**Product:** solar panel cleaning robot

**Who needs it and why**
- Service crews at solar farms and on large roofs. Dust and droppings cut the yield, and washing by hand is slow and risky.
- The robot drives on the glass of an array and cleans it while the crew stands at the edge.

**Goals**
- Clean a path 1 m wide in both driving directions, at 800 m² an hour before turns.
- Top speed 25 m/min. Turn on the spot.
- Climb 15° on dry glass and 10° on wet.
- Cross 50 mm gaps and 10 mm steps between panels.
- Stop at the array's edge by itself, and hold on the slope without power.
- Work 4 hours on a charge. Change the battery without tools.
- Remote control from 300 m, and a stop button on the robot.

**Must fit**
- 24 V battery supply, with 480 W of rated motor power in all.
- The crew's trailing hose: 3 L/min at 4.5 bar, pulling with up to 50 N. It must stay off the cleaning gear. Dry work must be possible too.

**Limits**
- At most 1.2 m long, 1.25 m wide and 0.5 m high, hose support included.
- At most 45 kg; two people lift it onto the array.
- Outdoors in sun, dust and spray: IP65 for the electrics.

**Business**
- 200 a year.
- Mid-priced professional equipment: cost matters, but a breakdown on a roof costs the customer more.
- Built by a small sheet-metal and machine shop. There is no budget for moulds or press dies, and assembly is by hand.

# The design

## What slope, hose and glass ask

I work with 37.5 kg, or 368 N.

- **Climbing:** 15° takes 368 × sin 15° = 95 N, and the hose adds 50 N. The glass must give a friction of 145/355 = 0.41 dry. At 10° wet it is 114/362 = 0.31.
- **Work rate:** 1 m at 15 m/min is 900 m²/h, so 25 m/min is for transit.
- **Carrying:** each person lifts about 185 N.

## Choices that set the layout

| Question | Chosen | Rejected, and why |
|---|---|---|
| Running gear | Two tracks on eight rollers, 46 N each | Four 150 mm wheels: 92 N on each spot, and each drops 4 mm into a 50 mm gap |
| Brushes | One ahead, one behind | A single brush cleans behind the tracks in one direction only, and unbalances the body |
| Brush mounting | Hinged beams resting on stops | Fixed beams: as the body pitches on a 10 mm step, the rear bristles go up to 32 mm into the glass instead of 19 |
| Travel motors | Outside the frame, above the tracks | In line with the drive shafts: two 140 mm motors leave 70 mm of the 350 mm frame for couplings and leads |
| Hood | Five folded panels, welded | A moulded shell needs a mould |

## Tracks that rise at both ends

Each track is a 60 mm wide T10 toothed belt, 980 mm long, with 6 mm of tread slit between the teeth. Only the belt's back then has to bend round the small pulleys. The end pulleys sit 92 mm up, which puts the track there 61 mm over the glass, ready for a step. Rims on the two middle rollers hold the track in a skid turn.

Fifteen teeth move the track 150 mm a turn, so 167 rpm gives 25 m/min.

All twelve shafts have a bearing on each side of their wheel. On a cantilevered drive shaft, the peak pull of 15 N m / 23.9 mm = 628 N would act 63 mm from the bearing's middle: 39 N m, or about 230 MPa in 12 mm stainless steel. With an outer bearing it is about 17 N m; the gear's push can add 8, which makes about 190 MPa at the keyway. That is close to yield, and track tension adds to it. Only a jammed track can pull so hard, so the drivers' peak current must be cut, or the steel be stronger.

A 1:1 pair of gears, module 1.5 with 42 teeth, brings the drive down from motor to track inside a greased case. At peak torque the teeth carry 15/0.0315 = 476 N.

| Axis | Needs | Has |
|---|---|---|
| Track, climbing | 145 N / 2 × 23.9 mm = 1.7 N m | 10 N m rated, 15 peak |
| Track, turning on the spot | about 1.5 N m at a friction of 0.8 | the same |
| Track, holding | 1.7 N m | brake 1 N m × 18 = 18 N m |
| Brush, 19 mm deep | at most 36 W / 35 rad/s = 1.0 N m, estimated | 0.8 × 20/16 = 1.0 N m at 336 rpm |

The brushes take 2 × 40 W of the 480 W, and travel gets 2 × 200 W. That is more than the tracks can put into glass: grip is the limit.

## Brushes that follow the panels

Each brush is 130 mm across on a 1,000 mm sleeve. Slotted stops set the bristles from 3 mm clear of the glass to 21 mm deep; the normal setting is 19. A step can swing a beam up 20°, which lifts the brush axis 32 mm. Plastic shoes under the end cases meet a high step before metal does.

A toothed belt drives one end. Two bearings take its pull, and a short hexagon dog turns and carries the roller's end without passing on any bending. The sleeve is pinned at that end and has 10 mm to grow at the other.

The beams are also the carrying handles. With 185 N at mid-span between tabs 356 mm apart, the channel sees 16.5 N m / 598 mm³ = 28 MPa.

## Keeping water and hose in their places

A swivel on the roof carries an arm for the hose that reaches out 560 mm. A thick plate under the roof spreads its 50 N × 0.55 m = 27.5 N m; the stress in the thin roof round it has to be worked out. Water passes between two O-rings into the hollow spindle, then through a valve to four nozzles of 0.75 L/min at 3 bar. That leaves 1.5 bar for losses.

The hood only sheds water. The seal is a gasketed box in the frame, its foam squeezed from 6 to 4 mm. Leads enter through its fixed front and rear walls, so none hangs on the lid.

## Made without moulds or dies

| Pieces | Material | Process, and what it asks |
|---|---|---|
| Frame walls, side plates | 6061-T6, 6.35 mm | Laser, then drill and tap, and ream the walls' seats; wall and side plate share one pattern of bearing holes |
| Tub, bulkhead, shelf, lid, end plates, battery tray | 5052-H32, 3.04 mm | Laser and fold; one inside radius of 3.2 |
| Hood panels, flap | 5052-H32, 1.52 mm | Laser, fold; hood TIG-welded; powder coat |
| Beams, brush tubes, spray pipes | 6063-T6 | Sawn stock, drilled |
| Shafts, spindle, drive stubs | Stainless 303 | Turned; bearing journals ground |
| Beam tabs, end covers, tension lugs | Stainless 304 | Laser and fold |
| Track pulleys | 6061-T6 | Sawn from toothed bar, broached |
| Bearing housings, roller plugs | 6061-T6 | Turned |
| Gear cases; control box | 6061-T6; acetal | Milled, with corner radii for the cutter |
| Gears | C45 | Hobbed |
| Rollers, hinge bushes | Acetal | Turned |
| Case shoes | PP | Laser, bent hot |

Bought: motors, drivers, flange bearings, belts, tufted sleeves, battery, camera, sensors, valve and fittings.

## Leads near turning bristles

Glands and screwed clips hold each free length of the brush leads short of the bristles. Leads between hood and box have loops that let the hood rise 200 mm for unplugging. The front water tube lies loose over the lid and must be laid aside.

## Building and servicing

1. Weld the frame and the hood.
2. Fit gear cases, motors, gears and inner bearings.
3. Add wheels, tracks, side plates and outer bearings; tension the tracks.
4. Wire and close the box; plug in and lower the hood.
5. Pin on the finished brush units and set their stops.

The battery comes out under the flap after one hand knob and its plug. A roller pulls off its dog once the far end plate and axle screw are out. A track change is slower: hood, brake cover and side plate come off.

## Check against the brief

| Target | Verdict |
|---|---|
| 1 m path, both directions | Not shown yet: as drawn, 142 tufts in each row, at 7 mm pitch, cover 141 × 7 + 14 = 1,001 mm; with one fewer the path would be 6 mm short. The sum needs tips that spread to 14 mm, which has to be measured on a first sleeve; if they spread less, the sleeve must be longer |
| 800 m²/h | Met: 901 at 15 m/min |
| 25 m/min | Met by gearing |
| Turning, 15° dry, 10° wet | Torque met; grip to be tested |
| 50 mm gap | To be tested: with an end roller unsupported, the centre of mass must lie between the inner rollers, or that end dips into the gap. The hose, 0.42 m up, can shift the load by 57 mm either way, which takes 114 of the 128 between them, and slopes take more than the rest. So the test must show that a dipped end climbs out; if it doesn't, the track must be longer, with its inner rollers farther apart |
| 10 mm step | Clearance met on the level: shoes 12.8 mm up, 10.8 at the deepest brush setting. As the body pitches, the rear shoes come within 1 mm of the glass, and at the deepest setting they touch it, so the stops' slots must end short of that; climbing to be tested |
| Edge stop | To be tested: the front sensors look 81 mm ahead of the track's contact, and telling an edge from a 50 mm gap uses up 50; the speed that stops in the other 31, downhill and wet, has to be worked out |
| Holding without power | Brakes met; grip to be tested. A robot that slips off a roof can kill, so the frame needs an eye for a safety line to a roof anchor; the eye's load and the line's way past the brushes have to be worked out |
| 4 hours | Missed at the 19 mm setting: an estimated 3.2 h wet, 2.1 h dry. Four hours need level wet glass, 10 mm depth and 240 rpm: 216 Wh / 54 W. At full rated torque the brush motors draw 2 × 2.3 A × 24 V = 110 W, and the rest takes 216 / 2.1 − 72 = 31 W. A 30 Ah pack then gives 648 Wh / 141 W = 4.6 h dry, for about 4.2 kg more and a larger bay; what slopes add has to be measured |
| Battery without tools | Met |
| 300 m remote; stop button | Receiver rated 400 m, to be tested; button fitted |
| 24 V, 480 W | Met |
| 3 L/min at 4.5 bar, or dry | Both to be tested: dry, at the 19 mm setting, the brush motors run at their full rated torque with nothing to spare, so dry work needs a shallower setting or stronger motors |
| Hose off the brushes | Missed: the arm's end stays behind the rear brush only within about 25° of straight back; farther round it can stand over a brush corner. Each brush needs a full-width guard for the hose to slide on, which leaves the beam free to grip and the nozzles free to spray; its shape has to be tried with the hose pulling from all sides, and lying slack in the robot's way |
| Size | Met as drawn: about 1,060 × 1,125 × 437 mm with the arm and a beam at their worst positions. The guards and the larger bay still have to be fitted into the 140 mm of length and 63 mm of height that are left |
| 45 kg | Met as drawn: 37.5 kg; the larger battery makes it about 41.7, which leaves 3.3 kg for its bay, the guards and the eye, to be weighed. At the full 45 kg each person lifts 221 N, a beam sees 33 MPa and climbing takes 2.0 N m a track, which motors and beams bear easily |
| IP65 | To be tested; how hot the sealed box gets in full sun has to be calculated |
| 200 a year, no moulds or dies | No moulds or dies: met. The number isn't shown: the shop's hours for four robots a week have to be added up |
| Cost | Not costed; parts and hours must be priced before release |

Two more weak spots remain. Only its own weight holds a brush down, so deep settings may float: the bristles' push has to be compared with that weight, and ballast added if it falls short. All motors at peak draw 42.5 A with the logic, which the battery gives for only 10 s, so the controller must limit it.

To the buyer: the model that follows still has no safety-line eye and no brush guards, and it carries the small battery. Its stops' slots are still too long, and its drive shafts too weak for the drivers' peak current. The eye, the guards, the larger battery and the cure of both faults must be in before we release the robot.

design.py (build123d, millimetres) builds the pieces and their assembly, and ends with product, the parts list, where each made piece names the folder of its shop programs. Its other words: bodies: what moves as one, the first standing still; joins: how the copies of a body hold; joints: a tree, each at 0 in the pose drawn; stops: copies that meet at the end of a range; couples: gears, screws, belts and cables; rolls: how it runs on the floor; cables: drawn only; order: each copy with the way it comes from, and how far; show: about six seconds of the product at work; along: threaded on before the wire is fixed; yearly: how many are made in a year; spec: the ratings, loads, sizes and flows of such a product; drives: what moves each axis. Part 1 of 4:

FILE: design.py
"""Tracked solar panel cleaning robot with two roller brushes. It travels along +x; its right side is -y."""
import math
from collections import defaultdict

from build123d import *


# ---------------------------------------------------------------- stock and holes
PLATE, SHEET, SKIN = 6.35, 3.04, 1.52  # aluminium: walls, folded parts, hood
STEEL, COVER_T, ARM_T = 1.9, 0.91, 4.76  # stainless brackets, end covers; hose arm
SHEET_R, SKIN_R, STEEL_R, COVER_R = 3.2, 2, 2, 1  # inside bend radii
EDGE, COVER_EDGE = 0.3, 0.2  # the break that brushing gives a cut edge; with edge=0 a piece is as it leaves the laser and the brake
CLEAR = {3: 3.4, 4: 4.5, 5: 5.5, 6: 6.6, 8: 9}  # clearance holes
CLINCH_HOLE = {4: 5.4, 5: 6.4}
CLOSE_M8 = 8.4  # ISO 273, fine: the spacers' screws place a side plate

# ---------------------------------------------------------------- running gear
TRACK_Y, TRACK_W = 255, 60  # middle and width of a track
PITCH, TOOTH_H, BELT_BACK, PITCH_LINE = 10, 2.5, 2, 0.92  # T10 profile, DIN 7721
TREAD, TREAD_SLIT = 6, 1.5  # a pad over each tooth, so that only the belt's back bends
ROLLER_D, ROLLER_W, ROLLER_HUB_D, ROLLER_PIN = 64, 56, 26, 41  # the pin: from the track's middle
GUIDE_D, GUIDE_W, GUIDE_T = 72, 62, 4  # the two middle rollers' rims keep the track on in a skid turn
PULLEY_TEETH, PULLEY_W = 15, 62
PULLEY_R = PULLEY_TEETH * PITCH / (2 * math.pi) - PITCH_LINE
FLANGE_D, FLANGE_T, FLANGE_HUB_D, FLANGE_HUB_L, FLANGE_NOSE_D = 52, 2.5, 24, 10, 16.5
ROLLER_Z = ROLLER_D / 2 + TOOTH_H + BELT_BACK + TREAD
TRACK_X = 40  # the rollers are symmetric about this x
ROLLER_XS = [TRACK_X + dx for dx in (-156, -64, 64, 156)]
DRIVE_X, IDLER_X, END_Z = TRACK_X + 186, TRACK_X - 189, 92  # the idler as drawn back for a track of 980
SPACER_XS, SPACER_Z, SPACER_D, SPACER_HOLE = [TRACK_X - 106, TRACK_X + 106], 68, 20, 21
BORE, SHAFT_D, SEAT_D = 12, 11.98, 12.01  # for KFL001 inserts; m5 under the pressed inner rings of the 2201 and the 6001
SHAFT_END, SHAFT_L = 343, 160  # y of the outer ends; length
KEY_B, KEY_SEAT, KEY_TOP = 4, 2.5, 7.8  # DIN 6885: width, depth in the shaft, keyway's floor in the hub
PULLEY_KEY_L, GEAR_KEY_L = 40, 16
PIN_D = 4  # spring pins, ISO 8752; sold 4.4 across, and drawn closed to their holes
UNIT_BOLTS, UNIT_FOOT, UNIT_BOSS, UNIT_H = 48, 5.5, 11.5, 18  # flange bearing unit KFL001
LONG_NUT_L = 18  # DIN 6334 M6, on the inner units' studs: a socket grips it above the unit's boss
TAKE_UP = 4  # travel of the idler each way
LUG_X, LUG_L, LUG_W, LUG_H, LUG_SCREWS = -226, 40, 20, 17, (13, 31)
EYE_T, EYE_L = 6, 70
EYE_H = UNIT_FOOT + EYE_T / 2

# ---------------------------------------------------------------- travel drive
MODULE, GEAR_TEETH, BACKLASH = 1.5, 42, 0.15
GEAR_CENTRES = MODULE * GEAR_TEETH + 0.2  # opened for the play of the outer bearing unit's screws
GEAR_W, GEAR_HUB_D, GEAR_HUB_L = 15, 28, 3
GEAR_SLEEVE_L, GEAR_FLOAT, GEAR_SCREW_HOLE = 15, 0.35, 12  # a gear lies on its key between a sleeve or collar and the washer on the shaft's end
MOTOR_LEAN = 12  # the motor stands this far back from upright over the drive shaft
MOTOR_X = DRIVE_X - GEAR_CENTRES * math.sin(math.radians(MOTOR_LEAN))
MOTOR_Z = END_Z + GEAR_CENTRES * math.cos(math.radians(MOTOR_LEAN))
MOTOR_D, MOTOR_PILOT, MOTOR_PCD, MOTOR_COLLAR_D = 56, 38, 48, 15
GEARHEAD_L, MOTOR_L, BRAKE_L = 46, 65, 23
BRAKE_HALF, BRAKE_TOP, BRAKE_RIB_W, BRAKE_BOSS_D = 36.5, 26, 38, 34
BRAKE_COVER_DROP, BRAKE_SCREWS = 40, [(x, y) for x in (-28.5, 28.5) for y in (-21, 7)]  # only the cover hangs lower than the track's top
DRIVE_HOUSING_D, DRIVE_HOUSING_L, DRIVE_HOUSING_HOLE = 62, 23, 17
SPIGOT_D, SPIGOT_L = 22, 5  # the spigot centres the drive shaft in the wall, and so sets the gears' centres
DRIVE_BEARING_D, DRIVE_BEARING_W = 32, 14  # 2201: its standing outer ring slides into an H7 seat
CIRCLIP_GROOVE_D, CIRCLIP_GROOVE_W, CIRCLIP_T = 33.7, 1.3, 1.2  # DIN 472 32 x 1.2
GEAR_CASE_IN, GEAR_CASE_OUT, GEAR_CASE_L = 34, 37, 28  # radii round each gear, and depth; the case holds 30 g of NLGI 1 gear grease
GEAR_CASE_BOSS, GEAR_CASE_BLEND, GEAR_CASE_WAIST, GEAR_CASE_HOLE = 4.5, 7, 12, 12  # three radii; depth of the M4 holes
GEAR_CASE_SCREWS = [(k * (GEAR_CENTRES / 2 + 40), 0) for k in (-1, 1)] + [(0, k * 21) for k in (-1, 1)]  # from the middle between the gears
GEAR_GASKET_T, GEAR_GASKET_GAP, GEAR_GASKET_IN = 1, 0.8, 32  # free, and squeezed by a fifth

# ---------------------------------------------------------------- frame
WALL_IN, SIDE_OUT = 175, 324  # y of the frame walls' inner and the side plates' outer faces
WALL_OUT, SIDE_IN = WALL_IN + PLATE, SIDE_OUT - PLATE
HUB_END = TRACK_Y - WALL_OUT - UNIT_H  # from the track's middle: every wheel stops on its inner bearing's ring
FLOOR_Z, BOX_TOP = 21, 110  # underside of the tub; rim of the electronics box
BOX_REAR, BOX_FRONT, TUB_FRONT, RIM_W = -108, 158, 268, 24
FLOOR_TOP = FLOOR_Z + SHEET
GASKET_T, LID_SPACER_L, LID_SPACER_D, LID_SKIRT = 6, 4, 7, 20  # the spacers leave the foam squeezed by a third
LID_Z = BOX_TOP + LID_SPACER_L
BONDED_T = 1  # bonded seals, under each screw that enters the box
LID_SCREWS = [(x, y) for x in (BOX_REAR + 15, BOX_FRONT - 15) for y in (-155, 0, 155)]
HORN_X, HORN_TOP, HORN_BOTTOM = 342, 161, 85
SPARE_HOLES = [(328, 150), (328, 137)]
SHELF_TOP, SHELF_FRONT, SHELF_YS = 117, 292, {-1: -327, 1: 262}
STEP_DROP, STEP_END = 33, 321  # the shelf's left end steps down and out to its sensor, behind the horn
UPSTAND_TOP, UPSTAND_Y, SHELF_NOTCH_X = 156, 141, 256.5  # the shelf is notched round each gear case and wall
WALL_TOP = 198  # behind the gear case
SIDE_TOP, TAIL_X, TAIL_Z, NOSE_X = 104, -240, 72, 262
STAY_L, STAY_Y, STAY_SCREWS = 54, 329, (-232, -206)
LEDGE_HALF, LEDGE_LEG_HALF, LEDGE_IN, LEDGE_DROP = 223, 150, 303, 27
LEDGE_SCREWS, LEDGE_SCREW_Z, LEDGE_HOLE = (-138, 0, 138), 91, 3.4
REAR_BAR_TOP, REAR_BAR_FRONT, REAR_BAR_REAR, REAR_BAR_LIP = 109, -195, -286, 22
SENSOR_X, SENSOR_Y, SENSOR_PLATE_Z = -270, 314, 69
NOSE_SENSOR_XS, NOSE_SENSOR_Y, NOSE_SENSOR_SCREW = {-1: 277, 1: 280.5}, 306, 7  # both look down 21 outside their tracks
NOSE_LEAD = (120, 96)  # y and z where a front sensor's lead enters the tub

# ---------------------------------------------------------------- hood (sizes of its inside)
HOOD_X, HOOD_Y, HOOD_BOTTOM, SKIRT_TOP = 251, 299.5, REAR_BAR_TOP, 193
TIER_REAR, TIER_FRONT, TIER_Y, TIER_Z, STEP_Z = -163, 209, 160.5, 215.5, 262.5
TIER_R = 5  # the blend along the middle tier
TOP_REAR, TOP_FRONT, TOP_Y, TOP_Z = -128, 126, 111.5, 319.5
SLOPE = math.degrees(math.atan2(TIER_FRONT - TOP_FRONT, TOP_Z - TIER_Z))  # of the front, from upright
ROOF = TOP_Z + SKIN
NOTCH_X, NOTCH_Z = 173, 185.5  # round the motor's brake housing
SLIT_W = 10
KNOB_X, KNOB_Y = 267, 205
HOOD_SCREW_Z, EAR_W = 132, 26  # the front's screw draws the hood against the shelf's upstand
REAR_SCREW_X, REAR_SCREW_Y, REAR_SCREW_HOLE = -269, 125, 9  # the rear ears take up 2 of weld shrinkage each way
GLAND_Y, WATER_Y, GLAND_Z, REAR_WATER_Z = 128, 100, 137, 168
HATCH_REAR, HATCH_FRONT, HATCH_Y = -98, 74, 55  # it seats the swivel; for service the hood is lifted, unplugged from the box and set aside
HATCH_SCREWS = [(x, y) for x in (-80, 56) for y in (-40, 40)]
HATCH_LEAD, HATCH_LEAD_HOLE = (-51, -30), 17  # round the end of an M16 gland that is screwed in from below
BAY_Y, BAY_Z, BAY_TOP, BAY_REAR = 90, 250, 313, 23  # battery bay
BATTERY = (110, 172, 56)
BATTERY_PEG_Y, BATTERY_PEG_Z, BATTERY_SCREW = 60, 15, (148, -62)
BATTERY_HANDLE = (28, 60, 8)  # reach, width and bar of the pull loop on the pack's front
BAY_GUIDE_H, BAY_GUIDE_PLAY, BAY_GUIDE_XS, BAY_GUIDE_FLARE = 14, 0.5, (32, 122, 164), 8  # rear end, start of the flare, mouth; degrees
BATTERY_SOCKET = (52, 21)  # y and height on the pack's front
FLAP_X, FLAP_Z, FLAP_OFF, FLAP_L, FLAP_AJAR = 117, 310.5, 17, 122, 12
FLAP_Y, FLAP_SCREW = TOP_Y + SKIN + 1, (35, 72)  # inside of its ears; the one screw head on its face, from the pivot
PANEL_Z = 240  # row of controls on the rear
CONTROLS = {"Main switch": (104, 22), "Antenna": (-42, 10), "Stop button": (60, 16), "Green button": (26, 16), "Red button": (0, 16)}  # y, thread
CONTROL_BOX_YS, CONTROL_BOX_H, CONTROL_BOX_DEEP = (-24, 144), 40, 52  # the sealed box over the terminals of switch and buttons
CONTROL_BOX_WALL, CONTROL_BOX_END, CONTROL_BOX_FLOOR, CONTROL_BOX_R, CONTROL_BOX_HOLE = 4.5, 10, 8, 9, 14
CONTROL_BOX_SCREWS = [(y, k * 13) for y in (CONTROL_BOX_YS[0] + CONTROL_BOX_END / 2, CONTROL_BOX_YS[1] - CONTROL_BOX_END / 2) for k in (-1, 1)]  # y, and height over the row
CONTROL_GLANDS = {"battery": (CONTROLS["Main switch"][0] - 17, 20), "power": (CONTROLS["Main switch"][0] + 17, 20), "controls": (CONTROLS["Stop button"][0] - 4, 12)}  # y, thread
RATING_X, RATING_Z, RATING_SIZE = 53, 156, (76, 54, 0.61)

# ---------------------------------------------------------------- hose swivel
POST_Z, POST_D, SLEEVE_L = ROOF + SKIN, 27, 47
SPINDLE_D, SPINDLE_FLANGE, SPINDLE_STUB, SPINDLE_HOLE = 15.95, 3, 19, 15
SPINDLE_L = SPINDLE_FLANGE + SLEEVE_L + 2.3
SPINDLE_NECK, SPINDLE_FLAT = 2 * SKIN, 12  # the flange goes through hatch and roof, keyed by its flat, onto bare metal
BUSH_D, BUSH_L, SLEEVE_BORE = 18, 11, 16.5  # the bushes are sold oversize for an H7 seat, and drawn pressed in
RELIEF_D, RELIEF_W, RAMP_D, RAMP = 17.8, 10.4, 17.5, 20  # the upper O-ring passes the port untouched, and enters the bore up ramps; degrees
SLEEVE_Z = POST_Z + SPINDLE_FLANGE + 1
PORT_H = SLEEVE_L / 2
RING_OFF, RING_GROOVE_D, RING_GROOVE_W, WATER_GROOVE_W = 8.8, 13.2, 2.7, 11  # for O-rings 13 x 2
G18, G18_PITCH, PORT_DEPTH = 9.73, 0.907, 11  # G1/8, ISO 228
ARM_Z, ARM_RISE, ARM_H, ARM_L, ARM_START = 352, 7.5, 24, 560, 16
ARM_BOLTS, ARM_HOLES = (31, 60), (118, 333, 510)
ARM_HOLE_DROP, STRAINER_RISE, STRAINER_L = 6, 11, 104
COUPLING_H, COUPLING_SCREWS = 18, (-28, 0)  # room for the hose's connector beside the arm; its two screws, from the last hole
ELBOW_H, ELBOW_REACH, ELBOW_STOP = 14, 21, 4  # push-in elbows for 6 mm tube

# ---------------------------------------------------------------- brush units: u outward, y, w up from the beam's top
BEAM_X, BEAM_Z, BEAM_TILT = 386, 156, 12
BEAM_W, BEAM_H, BEAM_T = 50, 20, 3
DRIVE_END, IDLE_END, BEAM_GAP = -535, 515, 3.5  # inner faces of the end plates
BRUSH_L, BRUSH_D, CORE_D, TUBE_D, TUBE_WALL = 1000, 130, 37, 28, 2
BRUSH_DROP = 112  # as drawn the bristles press 19 into the glass
BRUSH_Y, SLEEVE_PLAY = -8, 0.6  # the sleeve is pinned at its drive end only, and has 10 to grow into at the other
TUFT_ROWS, TUFT_LEAD, TUFT_STEP, TUFT_ROOT, TUFT_TIP = 5, 225, 7, 7, 14
BRUSH_PIN_Y = 465
BRUSH_MOTOR_DROP, BRUSH_MOTOR_PCD, BRUSH_MOTOR_BOSS = 24.6, 35, 25
BELT_TAKE_UP = (-2, 1)  # the drive end's bearing housing slides so far to set the belt
SMALL_TEETH, LARGE_TEETH, BELT_PITCH, BELT_W = 16, 20, 5, 9  # HTD 5M
BRUSH_PULLEY_OUT, BRUSH_PULLEY_HUB, BRUSH_MOTOR_L = 4.5, 8, 108.5
HOUSING_D, HOUSING_LIP, HOUSING_PCD, HOUSING_HOLE = 50, 5, 40, 23  # the lip holds the seal
BEARING_D, BEARING_W, BEARING_GAP = 28, 8, 2  # 6001
BEARING_PAIR = 2 * BEARING_W + BEARING_GAP  # two carry each drive stub and the belt's pull
SEAL_D, SEAL_W = 24, 4  # sold 0.2 over its seat, and drawn at the seat's size
SEAL_RING_D, SEAL_RING_L = 16, 6  # the seal's lip runs on it
HEX, STUB_HEX_L, STUB_L, DOG_L, DOG_LEAD = 14, 20, 49, 12, 1.5  # the short dog takes torque and no bending
PLUG_D, PLUG_L, PLUG_HEAD = 23.7, 45, 2.5  # bonded into the tube with epoxy, between centres
IDLE_NOSE = IDLE_END - BEARING_W - SEAL_RING_L - BRUSH_Y - BRUSH_L / 2
AXLE_HEAD, AXLE_PILOT, AXLE_THREAD, AXLE_HOLE = 9, 5, 16, 28
AXLE_SHANK = BEARING_W + SEAL_RING_L + AXLE_PILOT
END_PLATE_L, END_TAB_L, END_SCREW_Y, END_SCREW_U, END_SCREW_W = 136, 25, 16, 17.5, -12
CASE_W, CASE_D, CASE_TOP, CASE_BOTTOM = 62, 33, 6, -137
SHOE_T, SHOE_GAP, SHOE_TOP = 3, 0.3, -116  # a plastic shoe meets the glass first on a step
CASE_SCREW_WS, CASE_SCREW_OUT, CASE_TOP_R = (-32, -124), 15, 5  # the radius rounds the top's two free corners
TAB_IN, TAB_R, TAB_REAR, TAB_FRONT, TAB_SCREW_U = 45, 4, -48, 24, 16  # 3 thick, so that the robot can be carried by its beams
TAB_W = TAB_IN + 2 * SHEET
BEAM_SPARE_Y, BEAM_SPARE_D = 20, 3.4  # a small hole outboard of each of a tab's screws
HINGE_U, HINGE_W, STOP_R, STOP_AT, LIFT = -64, -23, 24, 245, 20
STOP_D, STOP_SET = 10, (-14, 2)  # the stop is clamped in slots that set the brush from 3 clear of the glass to 21 deep; degrees
HINGE_PIN_D, HINGE_BORE, HINGE_HOLE, HINGE_BUSH_D, HINGE_SEAT = 7.95, 8.1, 8.2, 16, 12
PIPE_D, PIPE_WALL, PIPE_L, NOZZLE_Y, NOZZLE_LEAN, INLET_LEAN = 16, 4, 660, 250, 50, 50
PIPE_W, INLET_Y = -BEAM_T - PIPE_D / 2, -90
SADDLE_GAP = 0.4  # under a saddle's feet, so that its screws squeeze the pipe
PLUG_HALF, PLUG_GRIP_D, PLUG_GRIP = 24, 16, 10.5  # the brush leads' in-line plugs; where a clip holds the rear one, from its middle
CLIP_T, CLIP_LEGS, CLIP_W, CLIP_REACH, CLIP_END = 2.3, 1.6, 12, 8.5, 6  # P-clips: band with its liner, both legs, width; from the screw to the lead and to the legs' end
BEAM_CLIP_YS, BEAM_CLIP_WS = {1: (-289, -366), -1: (-135, -212, -289, -366)}, {1: -13, -1: -9.5}  # on the flange that faces the hood, in front and behind
BEAM_CLIP_HOLES = {1: CLEAR[5], -1: CLINCH_HOLE[5]}
SHELF_CLIP, SKIRT_CLIP, TAB_CLIP_TURN = (276, 56), (-122, 178), 15  # x and y on the shelf; y and z on the hood's rear skirt; degrees, on a front tab

# ---------------------------------------------------------------- electrics in the box
BOARD_X, BOARD_L, BOARD_W, BOARD_T, STANDOFF_L = 40, 104, 140, 1.6, 10
BOARD_HOLES = [(x, y) for x in (-47, 47) for y in (-65, 65)] + [(-30, -6), (30, -6)]
BOARD_TOP = FLOOR_TOP + STANDOFF_L + BOARD_T
ENTRY_Z = 80  # every lead enters by the box's fixed front or rear wall, so that nothing hangs on the lid
STRIP_T, STRIP_W, SLOT_W, SLOT_WEB = 8, 24, 14, 20  # the plugs pass the slots between a strip's screws
STRIP_SCREW_YS = {"front": (-128, -68, 68, 128), "rear": (-156, -50)}
STRIP_HOLES = {"front": {"right motor": (-98, 8), "right front sensor": (-45, 4), "front brush": (0, 7), "left front sensor": (45, 4), "left motor": (98, 8)},
               "rear": {"camera": (-133, 4), "right rear sensor": (-113, 4), "valve": (-93, 4), "left rear sensor": (-73, 4)}}  # y and diameter of each lead
SOCKET_DEEP, SOCKET_PLUG_H = 14, 46  # all that the hood carries plugs into the rear wall
BOX_SOCKETS = {"Brush": (-17, 16), "Antenna": (22, 10), "Controls": (58, 16), "Power": (110, 22)}  # y, thread
VENT = (BOARD_X, 0)
EDGE_PLUGS = {"right front sensor": (42, -45), "front brush": (42, 0), "left front sensor": (42, 45),
              "right rear sensor": (-42, -51), "valve": (-42, -34), "rear brush": (-42, -17), "controls": (-42, 24), "left rear sensor": (-42, 51)}  # on the board
SIDE_PLUGS = {"vision": (-11, -62), "right driver": (20, -62), "power": (-22, 61), "radio": (3, 62), "left driver": (24, 62)}  # on the board
UNITS = {"Travel driver": ((100, 72, 30), [(95, -122), (95, 122)]), "Vision computer": ((100, 66, 28), [(-30, -122)]),
         "Terminal block": ((56, 40, 38), [(4, 134)]), "Contactor": ((56, 40, 38), [(-55, 134)]), "Radio receiver": ((60, 24, 16), [(6, 92)])}  # size, places on the floor
CAMERA_X, CAMERA_SCREW_Y, VALVE_Y, VALVE_SCREW_Y = -214, 19, -80, 16


# ================================================================ features that several pieces use
def polar(r, degrees):
    return r * math.cos(math.radians(degrees)), r * math.sin(math.radians(degrees))


def in_xz(degrees):
    """A direction from +x toward +z."""
    x, z = polar(1, degrees)
    return Vector(x, 0, z)


def aim(at, z, x=None):
    """A place at `at` whose z points along z."""
    return Plane(origin=at, z_dir=z, x_dir=x).location


def rounded(corners, radii):
    """A flat face through the corners, each rounded by its radius."""
    ends, edges = [], []
    for k, (p, r) in enumerate(zip(corners, radii)):
        a, b = (corners[k - 1] - p).normalized(), (corners[(k + 1) % len(corners)] - p).normalized()
        half = math.radians(a.get_angle(b)) / 2
        back = r / math.tan(half)
        ends.append((p + a * back, p + (a + b).normalized() * (r / math.sin(half) - r) if r else None, p + b * back))
    for k, (start, middle, end) in enumerate(ends):
        if middle:
            edges.append(Edge.make_three_point_arc(start, middle, end))
        if (ends[(k + 1) % len(ends)][0] - end).length > 1e-6:
            edges.append(Edge.make_line(end, ends[(k + 1) % len(ends)][0]))
    return Face(Wire(edges))


def outline(*corners):
    """A sketch's outline through (x, y) or (x, y, corner radius)."""
    face = rounded([Vector(p[:2]) for p in corners], [(*p, 0)[2] for p in corners])
    return face if face.normal_at().Z > 0 else -face


def break_edges(axis, size):
    """Chamfers the outline of a flat plate on both faces."""
    if size:
        chamfer([e for face in faces().filter_by(axis) for e in face.outer_wire().edges()], size)


def fold(t, r, side, *walls, edge=0, seam=lambda point: False):
    """Sheet metal: a base wall and its flanges, each as corners (x, y, z) or (x, y, z, radius) on one skin.
    The thickness t lies toward `side` of the base; a flange's first edge lies on an edge of an earlier wall, and is bent to the inside radius r
    (one for all, or one for each flange). The walls' cut edges are broken by `edge`, but for the root of a weld: where `seam` holds on the corners' skin."""
    sharp = [[Vector(tuple(p)[:3]) for p in wall] for wall in walls]
    flat = [list(wall) for wall in sharp]
    sides, bends, moved = [Vector(side).normalized()], [], set()

    def inward(j, k):
        wall = sharp[j]
        turn = sum((p.cross(q) for p, q in zip(wall, wall[1:] + wall[:1])), Vector())
        return turn.cross(wall[(k + 1) % len(wall)] - wall[k]).normalized()

    def set_back(j, k, by):
        wall, n = flat[j], len(flat[j])
        for end, neighbour in ((k, k - 1), ((k + 1) % n, (k + 2) % n)) if (j, k) not in moved else ():
            way = sharp[j][neighbour] - sharp[j][end]
            wall[end] = wall[end] + way * (by / way.dot(inward(j, k)))
        moved.add((j, k))

    radii = r if isinstance(r, tuple) else (r,) * len(walls)
    for (j, (a, b, *_)), r in zip(list(enumerate(sharp))[1:], radii):
        i, k = next((i, k) for i in range(j) for k, (p, q) in enumerate(zip(sharp[i], sharp[i][1:] + sharp[i][:1]))
                    if all((c - p).length + (c - q).length - (p - q).length < 1e-6 for c in (a, b)))
        ahead, onward = -inward(i, k), inward(j, 0)
        angle, hollow = ahead.get_angle(onward), onward.dot(sides[i]) > 0
        sides.append(sides[i].rotate(Axis((0, 0, 0), ahead.cross(onward)), angle))
        for wall, line in ((i, k), (j, 0)):
            set_back(wall, line, (r + t * hollow) * math.tan(math.radians(angle) / 2))
        bends.append((i, k, j, ahead.cross(onward).normalized(), angle, r + t if hollow else -r))
    solids = [Solid.extrude(rounded(points, [(*p, 0)[3] for p in wall]), way * t) for points, wall, way in zip(flat, walls, sides)]
    knuckles, feet = [], []
    for i, k, j, axis, angle, centre in bends:
        p = flat[i][k]
        spans = [sorted((c - p).dot(axis) for c in pair) for pair in ((p, flat[i][(k + 1) % len(flat[i])]), flat[j][:2])]
        a, b = p + axis * max(s[0] for s in spans), p + axis * min(s[1] for s in spans)
        section, pivot = Face(Wire.make_polygon([a, b, b + sides[i] * t, a + sides[i] * t])), Axis(p + sides[i] * centre, axis)
        knuckles.append(Solid.revolve(section, angle, pivot))
        feet += [(i, section, inward(i, k)), (j, section.rotate(pivot, angle), inward(j, 0))]
    if edge:
        knuckles += [solids[j] & Solid.extrude(section, way * edge) for j, section, way in feet]  # a wall runs into its bend at full thickness
        for j, (wall, way) in enumerate(zip(solids, sides)):
            near, *_, far = wall.faces().sort_by(Axis((0, 0, 0), way))
            cut = [e for e in near.edges() if not seam(e.center())] + far.edges()
            solids[j] = wall.chamfer(edge, None, [e for e in cut if not any(i == j and all(section.distance_to(e @ u) < 1e-4 for u in (0, 1)) for i, section, _ in feet)])
    add(solids + knuckles)


def holes(d, points, along, depth):
    """Holes of diameter d from each point, depth deep along a direction."""
    with Locations(*[aim(p, along) for p in points]):
        Cylinder(d / 2, depth, align=UP, mode=Mode.SUBTRACT)


def drilled(d, at, along, depth, core=None):
    """A blind hole that ends in the drill's point; core is the drill's size under a thread."""
    r = (core or d) / 2
    holes(d, [at], along, depth)
    with Locations(aim(Vector(at) + Vector(along) * depth, along)):
        Cone(r, 0, r * math.tan(math.radians(31)), align=UP, mode=Mode.SUBTRACT)


def turned(*profile, mode=Mode.ADD):
    """A body of revolution about z through (radius, z)."""
    with BuildSketch(Plane.XZ) as section:
        Polygon(*profile, align=None)
    revolve(section.sketch, Axis.Z, mode=mode)


def hexagon(across, z, height, mode=Mode.ADD):
    with BuildSketch(Plane.XY.offset(z)) as flats:
        RegularPolygon(across / 2, 6, major_radius=False)
    extrude(flats.sketch, height, mode=mode)


def round_at(d, at, along, length):
    with Locations(aim(at, along)):
        Cylinder(d / 2, length, align=UP)


def block(xs, ys, zs, mode=Mode.ADD):
    with Locations(Pos(*[sum(span) / 2 for span in (xs, ys, zs)])):
        Box(*[abs(b - a) for a, b in (xs, ys, zs)], mode=mode)


def key_seat(z, length, r=SHAFT_D / 2):
    """A keyway on +x of a shaft along z."""
    with BuildSketch(Plane.YZ.offset(r - KEY_SEAT)) as seat:
        with Locations((0, z)):
            SlotOverall(length, KEY_B, rotation=90)
    extrude(seat.sketch, KEY_B, mode=Mode.SUBTRACT)


def keyed_bore(length):
    holes(BORE, [(0, 0, 0)], Z, length)
    block((0, KEY_TOP), (-KEY_B / 2, KEY_B / 2), (0, length), Mode.SUBTRACT)


def front_x(z):
    """x of the hood's sloping front at a height."""
    return TIER_FRONT - (z - TIER_Z) * math.tan(math.radians(SLOPE))


def on_beam(u, w):
    """x and z of a point of the front brush unit."""
    c, s = polar(1, BEAM_TILT)
    return BEAM_X + u * c - w * s, BEAM_Z + u * s + w * c


UP = (Align.CENTER, Align.CENTER, Align.MIN)
X, Y, Z = Vector(1, 0, 0), Vector(0, 1, 0), Vector(0, 0, 1)
HINGE_X, HINGE_Z = on_beam(HINGE_U, HINGE_W)
BRUSH_X, BRUSH_Z = on_beam(0, -BRUSH_DROP)
STOP_U, STOP_W = HINGE_U + polar(STOP_R, STOP_AT)[0], HINGE_W + polar(STOP_R, STOP_AT)[1]
WALL_Y = WALL_IN + PLATE / 2
UNIT_SCREWS = [(x + dx, z) for x, z in [(x, ROLLER_Z) for x in ROLLER_XS] + [(DRIVE_X, END_Z)] for dx in (-UNIT_BOLTS / 2, UNIT_BOLTS / 2)]
MOTOR_SCREWS = [(MOTOR_X + dx, MOTOR_Z + dz) for k in range(4) for dx, dz in [polar(MOTOR_PCD / 2, 45 + 90 * k)]]
HOUSING_SCREWS = [polar(HOUSING_PCD / 2, 90 + 120 * k) for k in range(3)]
BRUSH_MOTOR_SCREWS = [polar(BRUSH_MOTOR_PCD / 2, 45 + 90 * k) for k in range(4)]
PULLEY_AT = SHAFT_END - TRACK_Y  # places along a shaft, from its outer end
PULLEY_KEY_AT = PULLEY_AT + (PULLEY_W - PULLEY_KEY_L) / 2  # the inner flange stops on this key's end
ROLLER_PIN_AT = PULLEY_AT + ROLLER_PIN
SEAT_AT = SHAFT_END - WALL_OUT - UNIT_H
GEAR_AT = SEAT_AT + DRIVE_BEARING_W + GEAR_SLEEVE_L
GEAR_L = GEAR_W + GEAR_HUB_L
DRIVE_SHAFT_L = GEAR_AT + GEAR_L + GEAR_FLOAT
MOTOR_GEAR_AT = GEAR_AT - SHAFT_END + WALL_OUT  # from the gearhead's face
MOTOR_SHAFT_L = MOTOR_GEAR_AT + GEAR_L + GEAR_FLOAT
GEAR_CASE = Pos((DRIVE_X + MOTOR_X) / 2, (END_Z + MOTOR_Z) / 2) * Rot(0, 0, 90 + MOTOR_LEAN)  # in a sketch of x and z
STRIP_WALLS = {"front": (BOX_FRONT, X), "rear": (BOX_REAR, -X)}  # x of the outer face, and the way out
BAR_X = HOOD_X - 0.1  # the face that the hood is screwed to
NOSE_SENSORS = {-1: Pos(NOSE_SENSOR_XS[-1], -NOSE_SENSOR_Y, SHELF_TOP), 1: Pos(NOSE_SENSOR_XS[1], NOSE_SENSOR_Y, SHELF_TOP - STEP_DROP) * Rot(0, 0, 90)}
NOSE_SENSOR_SCREWS = {s: [(at * Pos(k * NOSE_SENSOR_SCREW, 0, 0)).position for k in (-1, 1)] for s, at in NOSE_SENSORS.items()}


def unit_screws(piece):
    """Where a unit in the box is screwed to the floor, from its middle."""
    return [(k * (UNITS[piece][0][0] / 2 - 8), 0) for k in (-1, 1)]


# ================================================================ frame
def wheel_holes():
    """What a frame wall and a side plate share, in a sketch of x and z."""
    with BuildSketch() as cuts:
        with Locations(*UNIT_SCREWS):
            Circle(6 / 2)  # M6 for the bearing units
        with Locations((IDLER_X - UNIT_BOLTS / 2, END_Z), (IDLER_X + UNIT_BOLTS / 2, END_Z)):
            SlotCenterToCenter(2 * TAKE_UP, CLEAR[6])
        with Locations(*[(x, SPACER_Z) for x in SPACER_XS]):
            Circle(CLOSE_M8 / 2)
        with Locations(*[(LUG_X + dx, END_Z) for dx in LUG_SCREWS]):
            Circle(CLEAR[5] / 2)
    return cuts.sketch


def make_frame_wall(edge=EDGE):
    rear, case_rear = ROLLER_XS[0] - 38, MOTOR_X - GEAR_CASE_OUT - 1
    with BuildPart() as wall:
        with BuildSketch(Plane.XZ):
            add(outline((rear, FLOOR_Z, 8), (TUB_FRONT, FLOOR_Z, 6), (TUB_FRONT, SIDE_TOP), (SHELF_NOTCH_X, SHELF_TOP - SHEET - 0.5), (SHELF_NOTCH_X, SHELF_TOP),
                        (SHELF_FRONT + 5, SHELF_TOP), (SHELF_FRONT + 5, HORN_BOTTOM, 6), (HORN_X, HORN_BOTTOM, 8), (HORN_X, HORN_TOP, 12), (HOOD_X - 1, HORN_TOP, 3), (HOOD_X - 1, WALL_TOP, 30),
                        (case_rear, WALL_TOP, 24), (case_rear, BOX_TOP, 5), (IDLER_X - 30, BOX_TOP, 10), (-225, HORN_TOP, 10), (-HORN_X, HORN_TOP, 12),
                        (-HORN_X, HORN_BOTTOM, 8), (-HOOD_X, HORN_BOTTOM, 10), (LUG_X - 6, TAIL_Z, 10), (IDLER_X - 40, TAIL_Z, 10)))
            add(wheel_holes(), mode=Mode.SUBTRACT)
            with Locations((DRIVE_X, END_Z)):
                Circle(SPIGOT_D / 2, mode=Mode.SUBTRACT)
            with Locations((MOTOR_X, MOTOR_Z)):
                Circle(MOTOR_PILOT / 2 + 0.1, mode=Mode.SUBTRACT)
            with Locations(*MOTOR_SCREWS):
                Circle(CLEAR[5] / 2, mode=Mode.SUBTRACT)
            with Locations(*[GEAR_CASE * Pos(p) for p in GEAR_CASE_SCREWS]):
                Circle(CLEAR[4] / 2, mode=Mode.SUBTRACT)
            for end in (-1, 1):  # the horns: hinge, the slot that limits the swing, two spare holes
                with Locations((end * HINGE_X, HINGE_Z)):
                    Circle(HINGE_SEAT / 2, mode=Mode.SUBTRACT)
                spare = math.degrees(0.2 / STOP_R)
                arc = [polar(STOP_R, STOP_AT + BEAM_TILT + a) for a in (spare, LIFT / 2, LIFT - spare)]
                SlotArc(Edge.make_three_point_arc(*[(end * (HINGE_X + dx), HINGE_Z + dz) for dx, dz in arc]), STOP_D + 0.4, mode=Mode.SUBTRACT)
                with Locations(*[(end * x, z) for x, z in SPARE_HOLES]):
                    Circle(CLEAR[5] / 2, mode=Mode.SUBTRACT)
        extrude(amount=PLATE / 2, both=True)
        break_edges(Axis.Y, edge)
    return wall.part


def make_side_plate(edge=EDGE):
    with BuildPart() as plate:
        with BuildSketch(Plane.XZ):
            low = SIDE_TOP - SHEET_R  # under the ledge's bend
            add(outline((ROLLER_XS[0] - 36, FLOOR_Z, 10), (ROLLER_XS[-1] + 36, FLOOR_Z, 10), (NOSE_X, 78, 10), (NOSE_X, SIDE_TOP, 3), (TRACK_X + LEDGE_LEG_HALF + 8, SIDE_TOP),
                        (TRACK_X + LEDGE_LEG_HALF + 2, low), (TRACK_X - LEDGE_LEG_HALF - 2, low), (TRACK_X - LEDGE_LEG_HALF - 8, SIDE_TOP),
                        (TAIL_X, SIDE_TOP, 2), (TAIL_X, TAIL_Z, 3), (IDLER_X - 32, TAIL_Z, 10)))
            add(wheel_holes(), mode=Mode.SUBTRACT)
            with Locations(*[(x, ROLLER_Z) for x in ROLLER_XS], (DRIVE_X, END_Z)):
                Circle(BORE / 2 + 1, mode=Mode.SUBTRACT)
            with Locations((IDLER_X, END_Z)):
                SlotCenterToCenter(2 * TAKE_UP, BORE + 2, mode=Mode.SUBTRACT)
            with Locations(*[(TRACK_X + dx, LEDGE_SCREW_Z) for dx in LEDGE_SCREWS]):
                Circle(5 / 2, mode=Mode.SUBTRACT)  # M5
        extrude(amount=PLATE / 2, both=True)
        break_edges(Axis.Y, edge)
        for x in STAY_SCREWS:
            drilled(4, (x, 0, SIDE_TOP), -Z, 11, core=3.3)  # M4 for the rear stay
    return plate.part


def strip_openings(strip):
    """Holes for the nuts of an entry strip, and the slots between them."""
    (x, out), ys = STRIP_WALLS[strip], STRIP_SCREW_YS[strip]
    holes(CLINCH_HOLE[4], [(x, y, ENTRY_Z) for y in ys], -out, SHEET)
    with BuildSketch(Plane.YZ.offset(x)) as slots:
        for a, b in zip(ys, ys[1:]):
            with Locations(((a + b) / 2, ENTRY_Z)):
                RectangleRounded(b - a - SLOT_WEB, SLOT_W, 2)
    extrude(slots.sketch, SHEET, both=True, mode=Mode.SUBTRACT)


def make_tub():
    """Floor of the frame, with the rear wall of the electronics box and the front wall of the gear bay."""
    w, under = WALL_IN, SHELF_TOP - SHEET
    with BuildPart() as tub:
        fold(SHEET, SHEET_R, Z,
             [(BOX_REAR, -w, FLOOR_Z), (TUB_FRONT, -w, FLOOR_Z), (TUB_FRONT, w, FLOOR_Z), (BOX_REAR, w, FLOOR_Z)],
             [(TUB_FRONT, -w, FLOOR_Z), (TUB_FRONT, w, FLOOR_Z), (TUB_FRONT, w, under), (TUB_FRONT, -w, under)],
             [(BOX_REAR, -w, FLOOR_Z), (BOX_REAR, w, FLOOR_Z), (BOX_REAR, w, BOX_TOP), (BOX_REAR, -w, BOX_TOP)],
             [(BOX_REAR, -w, BOX_TOP), (BOX_REAR, w, BOX_TOP), (BOX_REAR + RIM_W, w, BOX_TOP), (BOX_REAR + RIM_W, -w, BOX_TOP)])
        holes(CLINCH_HOLE[4], [(x, y, BOX_TOP) for x, y in LID_SCREWS if x < 0], -Z, SHEET)
        holes(CLEAR[3], [(BOARD_X + x, y, FLOOR_Z) for x, y in BOARD_HOLES], Z, SHEET)
        holes(CLEAR[4], [(x + dx, y + dy, FLOOR_Z) for piece, (_, places) in UNITS.items() for x, y in places for dx, dy in unit_screws(piece)], Z, SHEET)
        holes(12.2, [(TUB_FRONT, s * NOSE_LEAD[0], NOSE_LEAD[1]) for s in (-1, 1)], -X, SHEET)
        for y, d in BOX_SOCKETS.values():
            holes(d + 0.2, [(BOX_REAR, y, ENTRY_Z)], X, SHEET)
        strip_openings("rear")
        holes(6, [(DRIVE_X, s * (w - 20), FLOOR_Z) for s in (-1, 1)], Z, SHEET)  # drains of the gear bay
    return tub.part


def make_bulkhead():
    """Front wall of the electronics box."""
    w = WALL_IN
    with BuildPart() as bulkhead:
        fold(SHEET, SHEET_R, -X,
             [(BOX_FRONT, -w, FLOOR_TOP), (BOX_FRONT, w, FLOOR_TOP), (BOX_FRONT, w, BOX_TOP), (BOX_FRONT, -w, BOX_TOP)],
             [(BOX_FRONT, -w, BOX_TOP), (BOX_FRONT, w, BOX_TOP), (BOX_FRONT - RIM_W, w, BOX_TOP), (BOX_FRONT - RIM_W, -w, BOX_TOP)])
        holes(CLINCH_HOLE[4], [(x, y, BOX_TOP) for x, y in LID_SCREWS if x > 0], -Z, SHEET)
        strip_openings("front")
    return bulkhead.part


def make_front_shelf(edge=EDGE):
    z, rear, (right, left), v = SHELF_TOP, HOOD_X + SKIN, SHELF_YS.values(), UPSTAND_Y
    relief = [(rear, WALL_OUT + 0.3, z), (SHELF_NOTCH_X, WALL_OUT + 0.3, z), (SHELF_NOTCH_X, v, z), (BAR_X, v, z)]
    step, low = TUB_FRONT + 1, SHELF_TOP - STEP_DROP
    with BuildPart() as shelf:
        fold(SHEET, SHEET_R, -Z,
             [(rear, right, z, 1), (SHELF_FRONT, right, z, 2), (SHELF_FRONT, left, z), (rear, left, z), *relief, *[(x, -y, z) for x, y, z in relief[::-1]]],
             [(BAR_X, -v, z), (BAR_X, v, z), (BAR_X, v, UPSTAND_TOP, 4), (BAR_X, -v, UPSTAND_TOP, 4)],
             [(step, left, z), (SHELF_FRONT, left, z), (SHELF_FRONT, left, low), (step, left, low)],
             [(step, left, low), (SHELF_FRONT, left, low), (SHELF_FRONT, STEP_END, low, 3), (step, STEP_END, low, 3)], edge=edge)
        holes(CLINCH_HOLE[5], [(KNOB_X, s * KNOB_Y, z) for s in (-1, 1)] + [(*SHELF_CLIP, z)], -Z, SHEET)
        holes(CLEAR[4], NOSE_SENSOR_SCREWS[-1] + NOSE_SENSOR_SCREWS[1], -Z, SHEET)
        holes(CLINCH_HOLE[5], [(BAR_X, 0, HOOD_SCREW_Z)], -X, SHEET)
        holes(16.2, [(BAR_X, GLAND_Y, GLAND_Z)], -X, SHEET)
        holes(12.2, [(BAR_X, WATER_Y, GLAND_Z)], -X, SHEET)
    return shelf.part


def make_rear_bar(edge=EDGE):
    """Ties the rear horns, and carries the hood's rear ears, the camera and the water valve."""
    w, x, z = WALL_IN, REAR_BAR_REAR, REAR_BAR_TOP
    with BuildPart() as bar:
        fold(SHEET, SHEET_R, -Z,
             [(x, -w, z), (REAR_BAR_FRONT, -w, z), (REAR_BAR_FRONT, w, z), (x, w, z)],
             [(x, -w, z), (x, w, z), (x, w, z - REAR_BAR_LIP), (x, -w, z - REAR_BAR_LIP)], edge=edge)
        holes(CLINCH_HOLE[5], [(REAR_SCREW_X, s * REAR_SCREW_Y, z) for s in (-1, 1)], -Z, SHEET)
        holes(24, [(CAMERA_X, 0, z)], -Z, SHEET)
        holes(CLEAR[4], [(CAMERA_X, y, z) for s in (-1, 1) for y in (s * CAMERA_SCREW_Y, VALVE_Y + s * VALVE_SCREW_Y)], -Z, SHEET)
    return bar.part


def make_rear_stay():
    """Lies on a side plate's tail; its origin is the rear corner of its welded end."""
    with BuildPart() as stay:
        with BuildSketch():
            add(outline((0, 0), (STAY_L, 0), (STAY_L, STAY_Y - WALL_OUT, 2), (0, STAY_Y - WALL_OUT, 2)))
            with Locations(*[(x - TAIL_X, SIDE_OUT - PLATE / 2 - WALL_OUT) for x in STAY_SCREWS]):
                Circle(CLEAR[5] / 2, mode=Mode.SUBTRACT)
        extrude(amount=SHEET)
    return stay.part


def make_ledge(edge=EDGE):
    """The angle along a side plate's top; its origin is that plate's outer top edge, and it reaches in along +y."""
    a, b, w, flat, drop = LEDGE_HALF, LEDGE_LEG_HALF, SIDE_OUT - LEDGE_IN, SHEET_R + 2, SHEET - LEDGE_DROP
    with BuildPart() as ledge:
        fold(SHEET, SHEET_R, Z,
             [(-b, 0, 0), (b, 0, 0), (b, flat, 0), (a, flat, 0, 1), (a, w, 0, 1), (-a, w, 0, 1), (-a, flat, 0, 1), (-b, flat, 0)],
             [(-b, 0, 0), (b, 0, 0), (b, 0, drop + 8), (b - 8, 0, drop), (8 - b, 0, drop), (-b, 0, drop + 8)], edge=edge)
        holes(CLEAR[5], [(x, 0, LEDGE_SCREW_Z - SIDE_TOP) for x in LEDGE_SCREWS], -Y, SHEET)
        holes(LEDGE_HOLE, [(0, (w + flat) / 2, 0)], Z, SHEET)
    return ledge.part


def make_tension_lug():
    """Lies on z = 0, with its ear at x = 0."""
    w = LUG_W / 2
    with BuildPart() as lug:
        fold(STEEL, STEEL_R, Z,
             [(0, -w, 0), (LUG_L, -w, 0, 3), (LUG_L, w, 0, 3), (0, w, 0)],
             [(0, -w, 0), (0, w, 0), (0, w, LUG_H, 3), (0, -w, LUG_H, 3)])
        holes(CLEAR[5], [(x, 0, 0) for x in LUG_SCREWS], Z, STEEL)
        holes(CLEAR[5], [(0, 0, EYE_H)], X, STEEL)
    return lug.part


def make_sensor_plate(s):
    z, front, ear, inner = SENSOR_PLATE_Z - 0.3, LUG_X + LUG_L, s * SIDE_IN, s * (SENSOR_Y - 23)
    with BuildPart() as plate:
        fold(SHEET, SHEET_R, -Z,
             [(SENSOR_X - 27, s * (SENSOR_Y + 21), z, 1.5), (front, s * (SENSOR_Y + 21), z, 1.5), (front, ear, z), (TAIL_X + 8, ear, z), (TAIL_X + 8, ear + s * 6, z),
              (TAIL_X + 3, ear + s * 6, z), (TAIL_X + 3, inner, z, 1.5), (SENSOR_X - 27, inner, z, 1.5)],
             [(front, ear, z), (TAIL_X + 8, ear, z), (TAIL_X + 8, ear, SIDE_TOP - 2, 3), (front, ear, SIDE_TOP - 2, 3)])
        holes(18.2, [(SENSOR_X, s * SENSOR_Y, z)], -Z, SHEET)
        holes(CLEAR[5], [(LUG_X + dx, ear, END_Z) for dx in LUG_SCREWS], -s * Y, SHEET)
    return plate.part


def make_right_sensor_plate():
    return make_sensor_plate(-1)


def make_left_sensor_plate():
    return make_sensor_plate(1)


def make_lid():
    """Shuts the electronics box; its skirts keep the short sides flat on the gasket."""
    rear, front, w = BOX_REAR + 2, BOX_FRONT - 2, WALL_OUT + SHEET_R + 0.5
    with BuildPart() as lid:
        fold(SHEET, SHEET_R, Z,
             [(rear, -w, 0), (front, -w, 0), (front, w, 0), (rear, w, 0)],
             *[[(rear, y, 0), (front, y, 0), (front, y, -LID_SKIRT, 4), (rear, y, -LID_SKIRT, 4)] for y in (-w, w)])
        holes(CLEAR[4], [(x, y, 0) for x, y in LID_SCREWS], Z, SHEET)
        holes(12.2, [(*VENT, 0)], Z, SHEET)
    return lid.part


def make_lid_gasket():
    """Closed-cell EPDM."""
    with BuildPart() as gasket:
        with BuildSketch():
            with Locations(((BOX_REAR + BOX_FRONT) / 2, 0)):
                RectangleRounded(BOX_FRONT - BOX_REAR - 8, 2 * WALL_OUT, 4)
                RectangleRounded(BOX_FRONT - BOX_REAR - 2 * RIM_W - 2, 2 * WALL_IN - 6, 4, mode=Mode.SUBTRACT)
            with Locations(*LID_SCREWS):
                Circle(LID_SPACER_D / 2, mode=Mode.SUBTRACT)
        extrude(amount=GASKET_T)
    return gasket.part


def make_spacer():
    length, r = SIDE_IN - WALL_OUT, SPACER_D / 2
    with BuildPart() as spacer:
        turned((0, 0), (r - 0.5, 0), (r, 0.5), (r, length - 0.5), (r - 0.5, length), (0, length))
        drilled(8, (0, 0, 0), Z, SPACER_HOLE, core=6.8)
        drilled(8, (0, 0, length), -Z, SPACER_HOLE, core=6.8)
    return spacer.part


# ================================================================ running gear: z runs inward from a shaft's outer end
def plain_shaft(length):
    r = SHAFT_D / 2
    turned((0, 0), (r - 0.7, 0), (r, 0.7), (r, length - 0.7), (r - 0.7, length), (0, length))


def make_roller_shaft():
    with BuildPart() as shaft:
        plain_shaft(SHAFT_L)
        holes(PIN_D, [(BORE, 0, ROLLER_PIN_AT)], -X, 2 * BORE)
    return shaft.part


def make_idler_shaft():
    with BuildPart() as shaft:
        plain_shaft(SHAFT_L)
        key_seat(PULLEY_KEY_AT, PULLEY_KEY_L)
    return shaft.part


def make_drive_shaft():
    with BuildPart() as shaft:
        plain_shaft(DRIVE_SHAFT_L)
        round_at(SEAT_D, (0, 0, SEAT_AT), Z, DRIVE_BEARING_W)
        drilled(5, (0, 0, DRIVE_SHAFT_L), -Z, GEAR_SCREW_HOLE, core=4.2)
        key_seat(PULLEY_KEY_AT, PULLEY_KEY_L)
        key_seat(GEAR_AT + GEAR_L / 2, GEAR_KEY_L)
    return shaft.part


def turned_roller(*rim):
    """z = 0 is the track's middle; rim: the profile from the outer face to the inner one."""
    hub, b, low, high = ROLLER_HUB_D / 2, BORE / 2, rim[0][1], rim[-1][1]
    turned((b, low + 0.5), (b + 0.5, low), *rim, (hub, high), (hub, HUB_END - 0.5), (hub - 0.5, HUB_END), (b + 0.5, HUB_END), (b, HUB_END - 0.5))
    holes(PIN_D, [(hub, 0, ROLLER_PIN)], -X, ROLLER_HUB_D)


def make_road_roller():
    r, h = ROLLER_D / 2, ROLLER_W / 2
    with BuildPart() as wheel:
        turned_roller((r - 1.5, -h), (r, 1.5 - h), (r, h - 1.5), (r - 1.5, h))
    return wheel.part


def make_guide_roller():
    r, rim, h, out = ROLLER_D / 2, GUIDE_D / 2, GUIDE_W / 2, GUIDE_W / 2 + GUIDE_T
    with BuildPart() as wheel:
        turned_roller((rim - 1.5, -out), (rim, 1.5 - out), (rim, -h), (r, -h), (r, h), (rim, h), (rim, out - 1.5), (rim - 1.5, out))
    return wheel.part


def pulley_section():
    """T10 pulley bar, with a tooth on +x."""
    points = []
    for k in range(PULLEY_TEETH):
        for depth, turn in ((0, -4), (0, 0), (0, 4), (TOOTH_H + 0.2, 6.6), (TOOTH_H + 0.2, 17.4)):
            points.append(polar(PULLEY_R - depth, 360 * k / PULLEY_TEETH + turn))
    return points


def make_track_pulley():
    with BuildPart() as pulley:
        with BuildSketch():
            Polygon(*pulley_section(), align=None)
        extrude(amount=PULLEY_W)
        keyed_bore(PULLEY_W)
        turned_lead_ins(BORE, 0, PULLEY_W)
    return pulley.part

def make_pulley_flange():
    """The inner one's nose stops on the bearing's ring."""
    r, hub, nose, b, step, top = FLANGE_D / 2, FLANGE_HUB_D / 2, FLANGE_NOSE_D / 2, BORE / 2, FLANGE_T + FLANGE_HUB_L, HUB_END - PULLEY_W / 2
    with BuildPart() as flange:
        turned((b, 0.5), (b + 0.5, 0), (r - 2, 0), (r, 1), (r, FLANGE_T), (hub, FLANGE_T), (hub, step - 0.5), (hub - 0.5, step), (nose, step),
               (nose, top - 0.3), (nose - 0.3, top), (b + 0.5, top), (b, top - 0.5))
        holes(5, [(0, 0, FLANGE_T + FLANGE_HUB_L / 2)], X, hub)  # M5 set screw
    return flange.part


def make_drive_housing():
    """Seats on the frame wall at z = 0; its bearing ends as high as a flange unit's ring, under a circlip."""
    r, seat, spigot, hole, floor = DRIVE_HOUSING_D / 2, DRIVE_BEARING_D / 2, SPIGOT_D / 2 - 0.02, DRIVE_HOUSING_HOLE / 2, UNIT_H - DRIVE_BEARING_W
    top, groove, edge = DRIVE_HOUSING_L, CIRCLIP_GROOVE_D / 2, UNIT_H + CIRCLIP_GROOVE_W
    with BuildPart() as housing:
        turned((hole, -SPIGOT_L), (spigot - 0.5, -SPIGOT_L), (spigot, 0.5 - SPIGOT_L), (spigot, 0), (r - 0.5, 0), (r, 0.5), (r, top - 1), (r - 1, top), (seat + 0.5, top), (seat, top - 0.5),
               (seat, edge), (groove, edge), (groove, UNIT_H), (seat, UNIT_H), (seat, floor), (seat - 2, floor), (seat - 2, floor - 1), (hole, floor - 1))
        holes(CLEAR[6], [(k * UNIT_BOLTS / 2, 0, 0) for k in (-1, 1)], Z, top)
    return housing.part


def make_spur_gear():
    pitch_r, pressure = MODULE * GEAR_TEETH / 2, math.radians(20)
    radii = (pitch_r - 1.25 * MODULE, pitch_r, pitch_r + MODULE)

    def half_tooth(r):
        a = math.acos(pitch_r * math.cos(pressure) / r)
        return math.degrees((math.pi * MODULE - 2 * BACKLASH) / (4 * pitch_r) + math.tan(pressure) - pressure - math.tan(a) + a)

    with BuildPart() as gear:
        with BuildSketch():
            with BuildLine():
                for k in range(GEAR_TEETH):
                    at, step = 360 * k / GEAR_TEETH, 360 / GEAR_TEETH
                    rise, fall = [[polar(r, at + way * half_tooth(r)) for r in radii] for way in (-1, 1)]
                    ThreePointArc(*rise)
                    ThreePointArc(rise[2], polar(radii[2], at), fall[2])
                    ThreePointArc(*fall[::-1])
                    Line(fall[0], polar(radii[0], at + step - half_tooth(radii[0])))
            make_face()
        extrude(amount=GEAR_W)
        hub = GEAR_HUB_D / 2
        turned((0, GEAR_W), (hub, GEAR_W), (hub, GEAR_L - 0.5), (hub - 0.5, GEAR_L), (0, GEAR_L))
        keyed_bore(GEAR_L)
        turned_lead_ins(BORE, 0, GEAR_L)
    return gear.part


def round_the_gears(r, waist):
    """A sketch of two circles about the gears' axes, which lie on x; they are blended where they meet."""
    with BuildSketch(mode=Mode.PRIVATE) as eight:
        with GridLocations(GEAR_CENTRES, 0, 2, 1):
            Circle(r)
        fillet(eight.vertices().filter_by_position(Axis.X, -1, 1), waist)
    return eight.sketch


def gear_case_outline():
    with BuildSketch(mode=Mode.PRIVATE) as outside:
        add(round_the_gears(GEAR_CASE_OUT, GEAR_CASE_WAIST))
        with Locations(*GEAR_CASE_SCREWS[:2]):
            Circle(GEAR_CASE_BOSS)
        fillet([corner for corner in outside.vertices() if 1 < abs(corner.Y) < GEAR_CASE_BOSS], GEAR_CASE_BLEND)
    return outside.sketch


def make_gear_case():
    """A ring round both gears, between the frame wall and a cover."""
    with BuildPart() as case:
        extrude(gear_case_outline() - round_the_gears(GEAR_CASE_IN, 2), GEAR_CASE_L)
        for x, y in GEAR_CASE_SCREWS:
            drilled(4, (x, y, 0), Z, GEAR_CASE_HOLE, core=3.3)
            drilled(4, (x, y, GEAR_CASE_L), -Z, GEAR_CASE_HOLE, core=3.3)
    return case.part


def make_gear_cover():
    with BuildPart() as cover:
        extrude(gear_case_outline(), SHEET)
        holes(CLEAR[4], [(x, y, 0) for x, y in GEAR_CASE_SCREWS], Z, SHEET)
    return cover.part


def make_gear_gasket():
    with BuildPart() as gasket:
        extrude(gear_case_outline() - round_the_gears(GEAR_GASKET_IN, 2), GEAR_GASKET_T)
        holes(CLEAR[4], [(x, y, 0) for x, y in GEAR_CASE_SCREWS], Z, GEAR_GASKET_T)
    return gasket.part


def brake_outline(drop):
    """The brake's housing from its end, with y up."""
    w, top, rib = BRAKE_HALF, BRAKE_TOP, BRAKE_RIB_W / 2
    half = [(w, -drop, 5), (w, top - 15, 3), (w - 13, top, 3), (rib, top), (rib, top + 3, 1)]
    return outline(*half, *[(-p[0], *p[1:]) for p in half[::-1]])


def make_brake_cover():
    """Shuts the hood's notch under the brake; with it, the hood and the side plate off, the track passes under the motor."""
    with BuildPart() as cover:
        with BuildSketch():
            add(brake_outline(BRAKE_COVER_DROP))
            Circle(BRAKE_BOSS_D / 2 + 0.3, mode=Mode.SUBTRACT)
            with Locations(*BRAKE_SCREWS):
                Circle(CLEAR[4] / 2, mode=Mode.SUBTRACT)
        extrude(amount=SHEET)
    return cover.part


def turned_lead_ins(d, *faces):
    """Chamfers of 0.5 at the mouths of a bore along z: the first face looks down, the second up."""
    for z, way in zip(faces, (Z, -Z)):
        with Locations(aim((0, 0, z), way)):
            Cone(d / 2 + 0.5, d / 2, 0.5, align=UP, mode=Mode.SUBTRACT)


# ================================================================ hood: five panels, TIG welded at their corners
def hood_seam(point):
    """The panels meet along the skirt's four corners, and everywhere above it."""
    return point.Z > SKIRT_TOP or math.hypot(abs(point.X) - HOOD_X, abs(point.Y) - HOOD_Y) < SKIN


def make_hood_side(s, edge):
    y, tier = s * HOOD_Y, s * TIER_Y
    with BuildPart() as side:
        fold(SKIN, (SKIN_R, SKIN_R, TIER_R), s * Y,
             [(-HOOD_X, y, SKIRT_TOP), (HOOD_X, y, SKIRT_TOP), (HOOD_X, y, NOTCH_Z - 20), (HOOD_X - 18, y, NOTCH_Z), (NOTCH_X, y, NOTCH_Z, 2), (NOTCH_X, y, HOOD_BOTTOM, 2), (-HOOD_X, y, HOOD_BOTTOM)],
             [(-HOOD_X, y, SKIRT_TOP), (HOOD_X, y, SKIRT_TOP), (TIER_FRONT, tier, TIER_Z), (TIER_REAR, tier, TIER_Z)],
             [(TIER_REAR, tier, TIER_Z), (TIER_FRONT, tier, TIER_Z), (front_x(STEP_Z), tier, STEP_Z), (TIER_REAR, tier, STEP_Z)],
             [(TIER_REAR, tier, STEP_Z), (front_x(STEP_Z), tier, STEP_Z), (front_x(STEP_Z), s * (TOP_Y + SKIN), STEP_Z), (TIER_REAR, s * (TOP_Y + SKIN), STEP_Z)],
             edge=edge, seam=hood_seam)
    return side.part


def make_hood_right(edge=EDGE):
    return make_hood_side(-1, edge)


def make_hood_left(edge=EDGE):
    return make_hood_side(1, edge)


def slit(x, y, bottom, top, width=SLIT_W):
    """Corners of a notch in a skirt's lower edge, going toward +y."""
    return [(x, y - width / 2, bottom), (x, y - width / 2, top, 1), (x, y + width / 2, top, 1), (x, y + width / 2, bottom)]
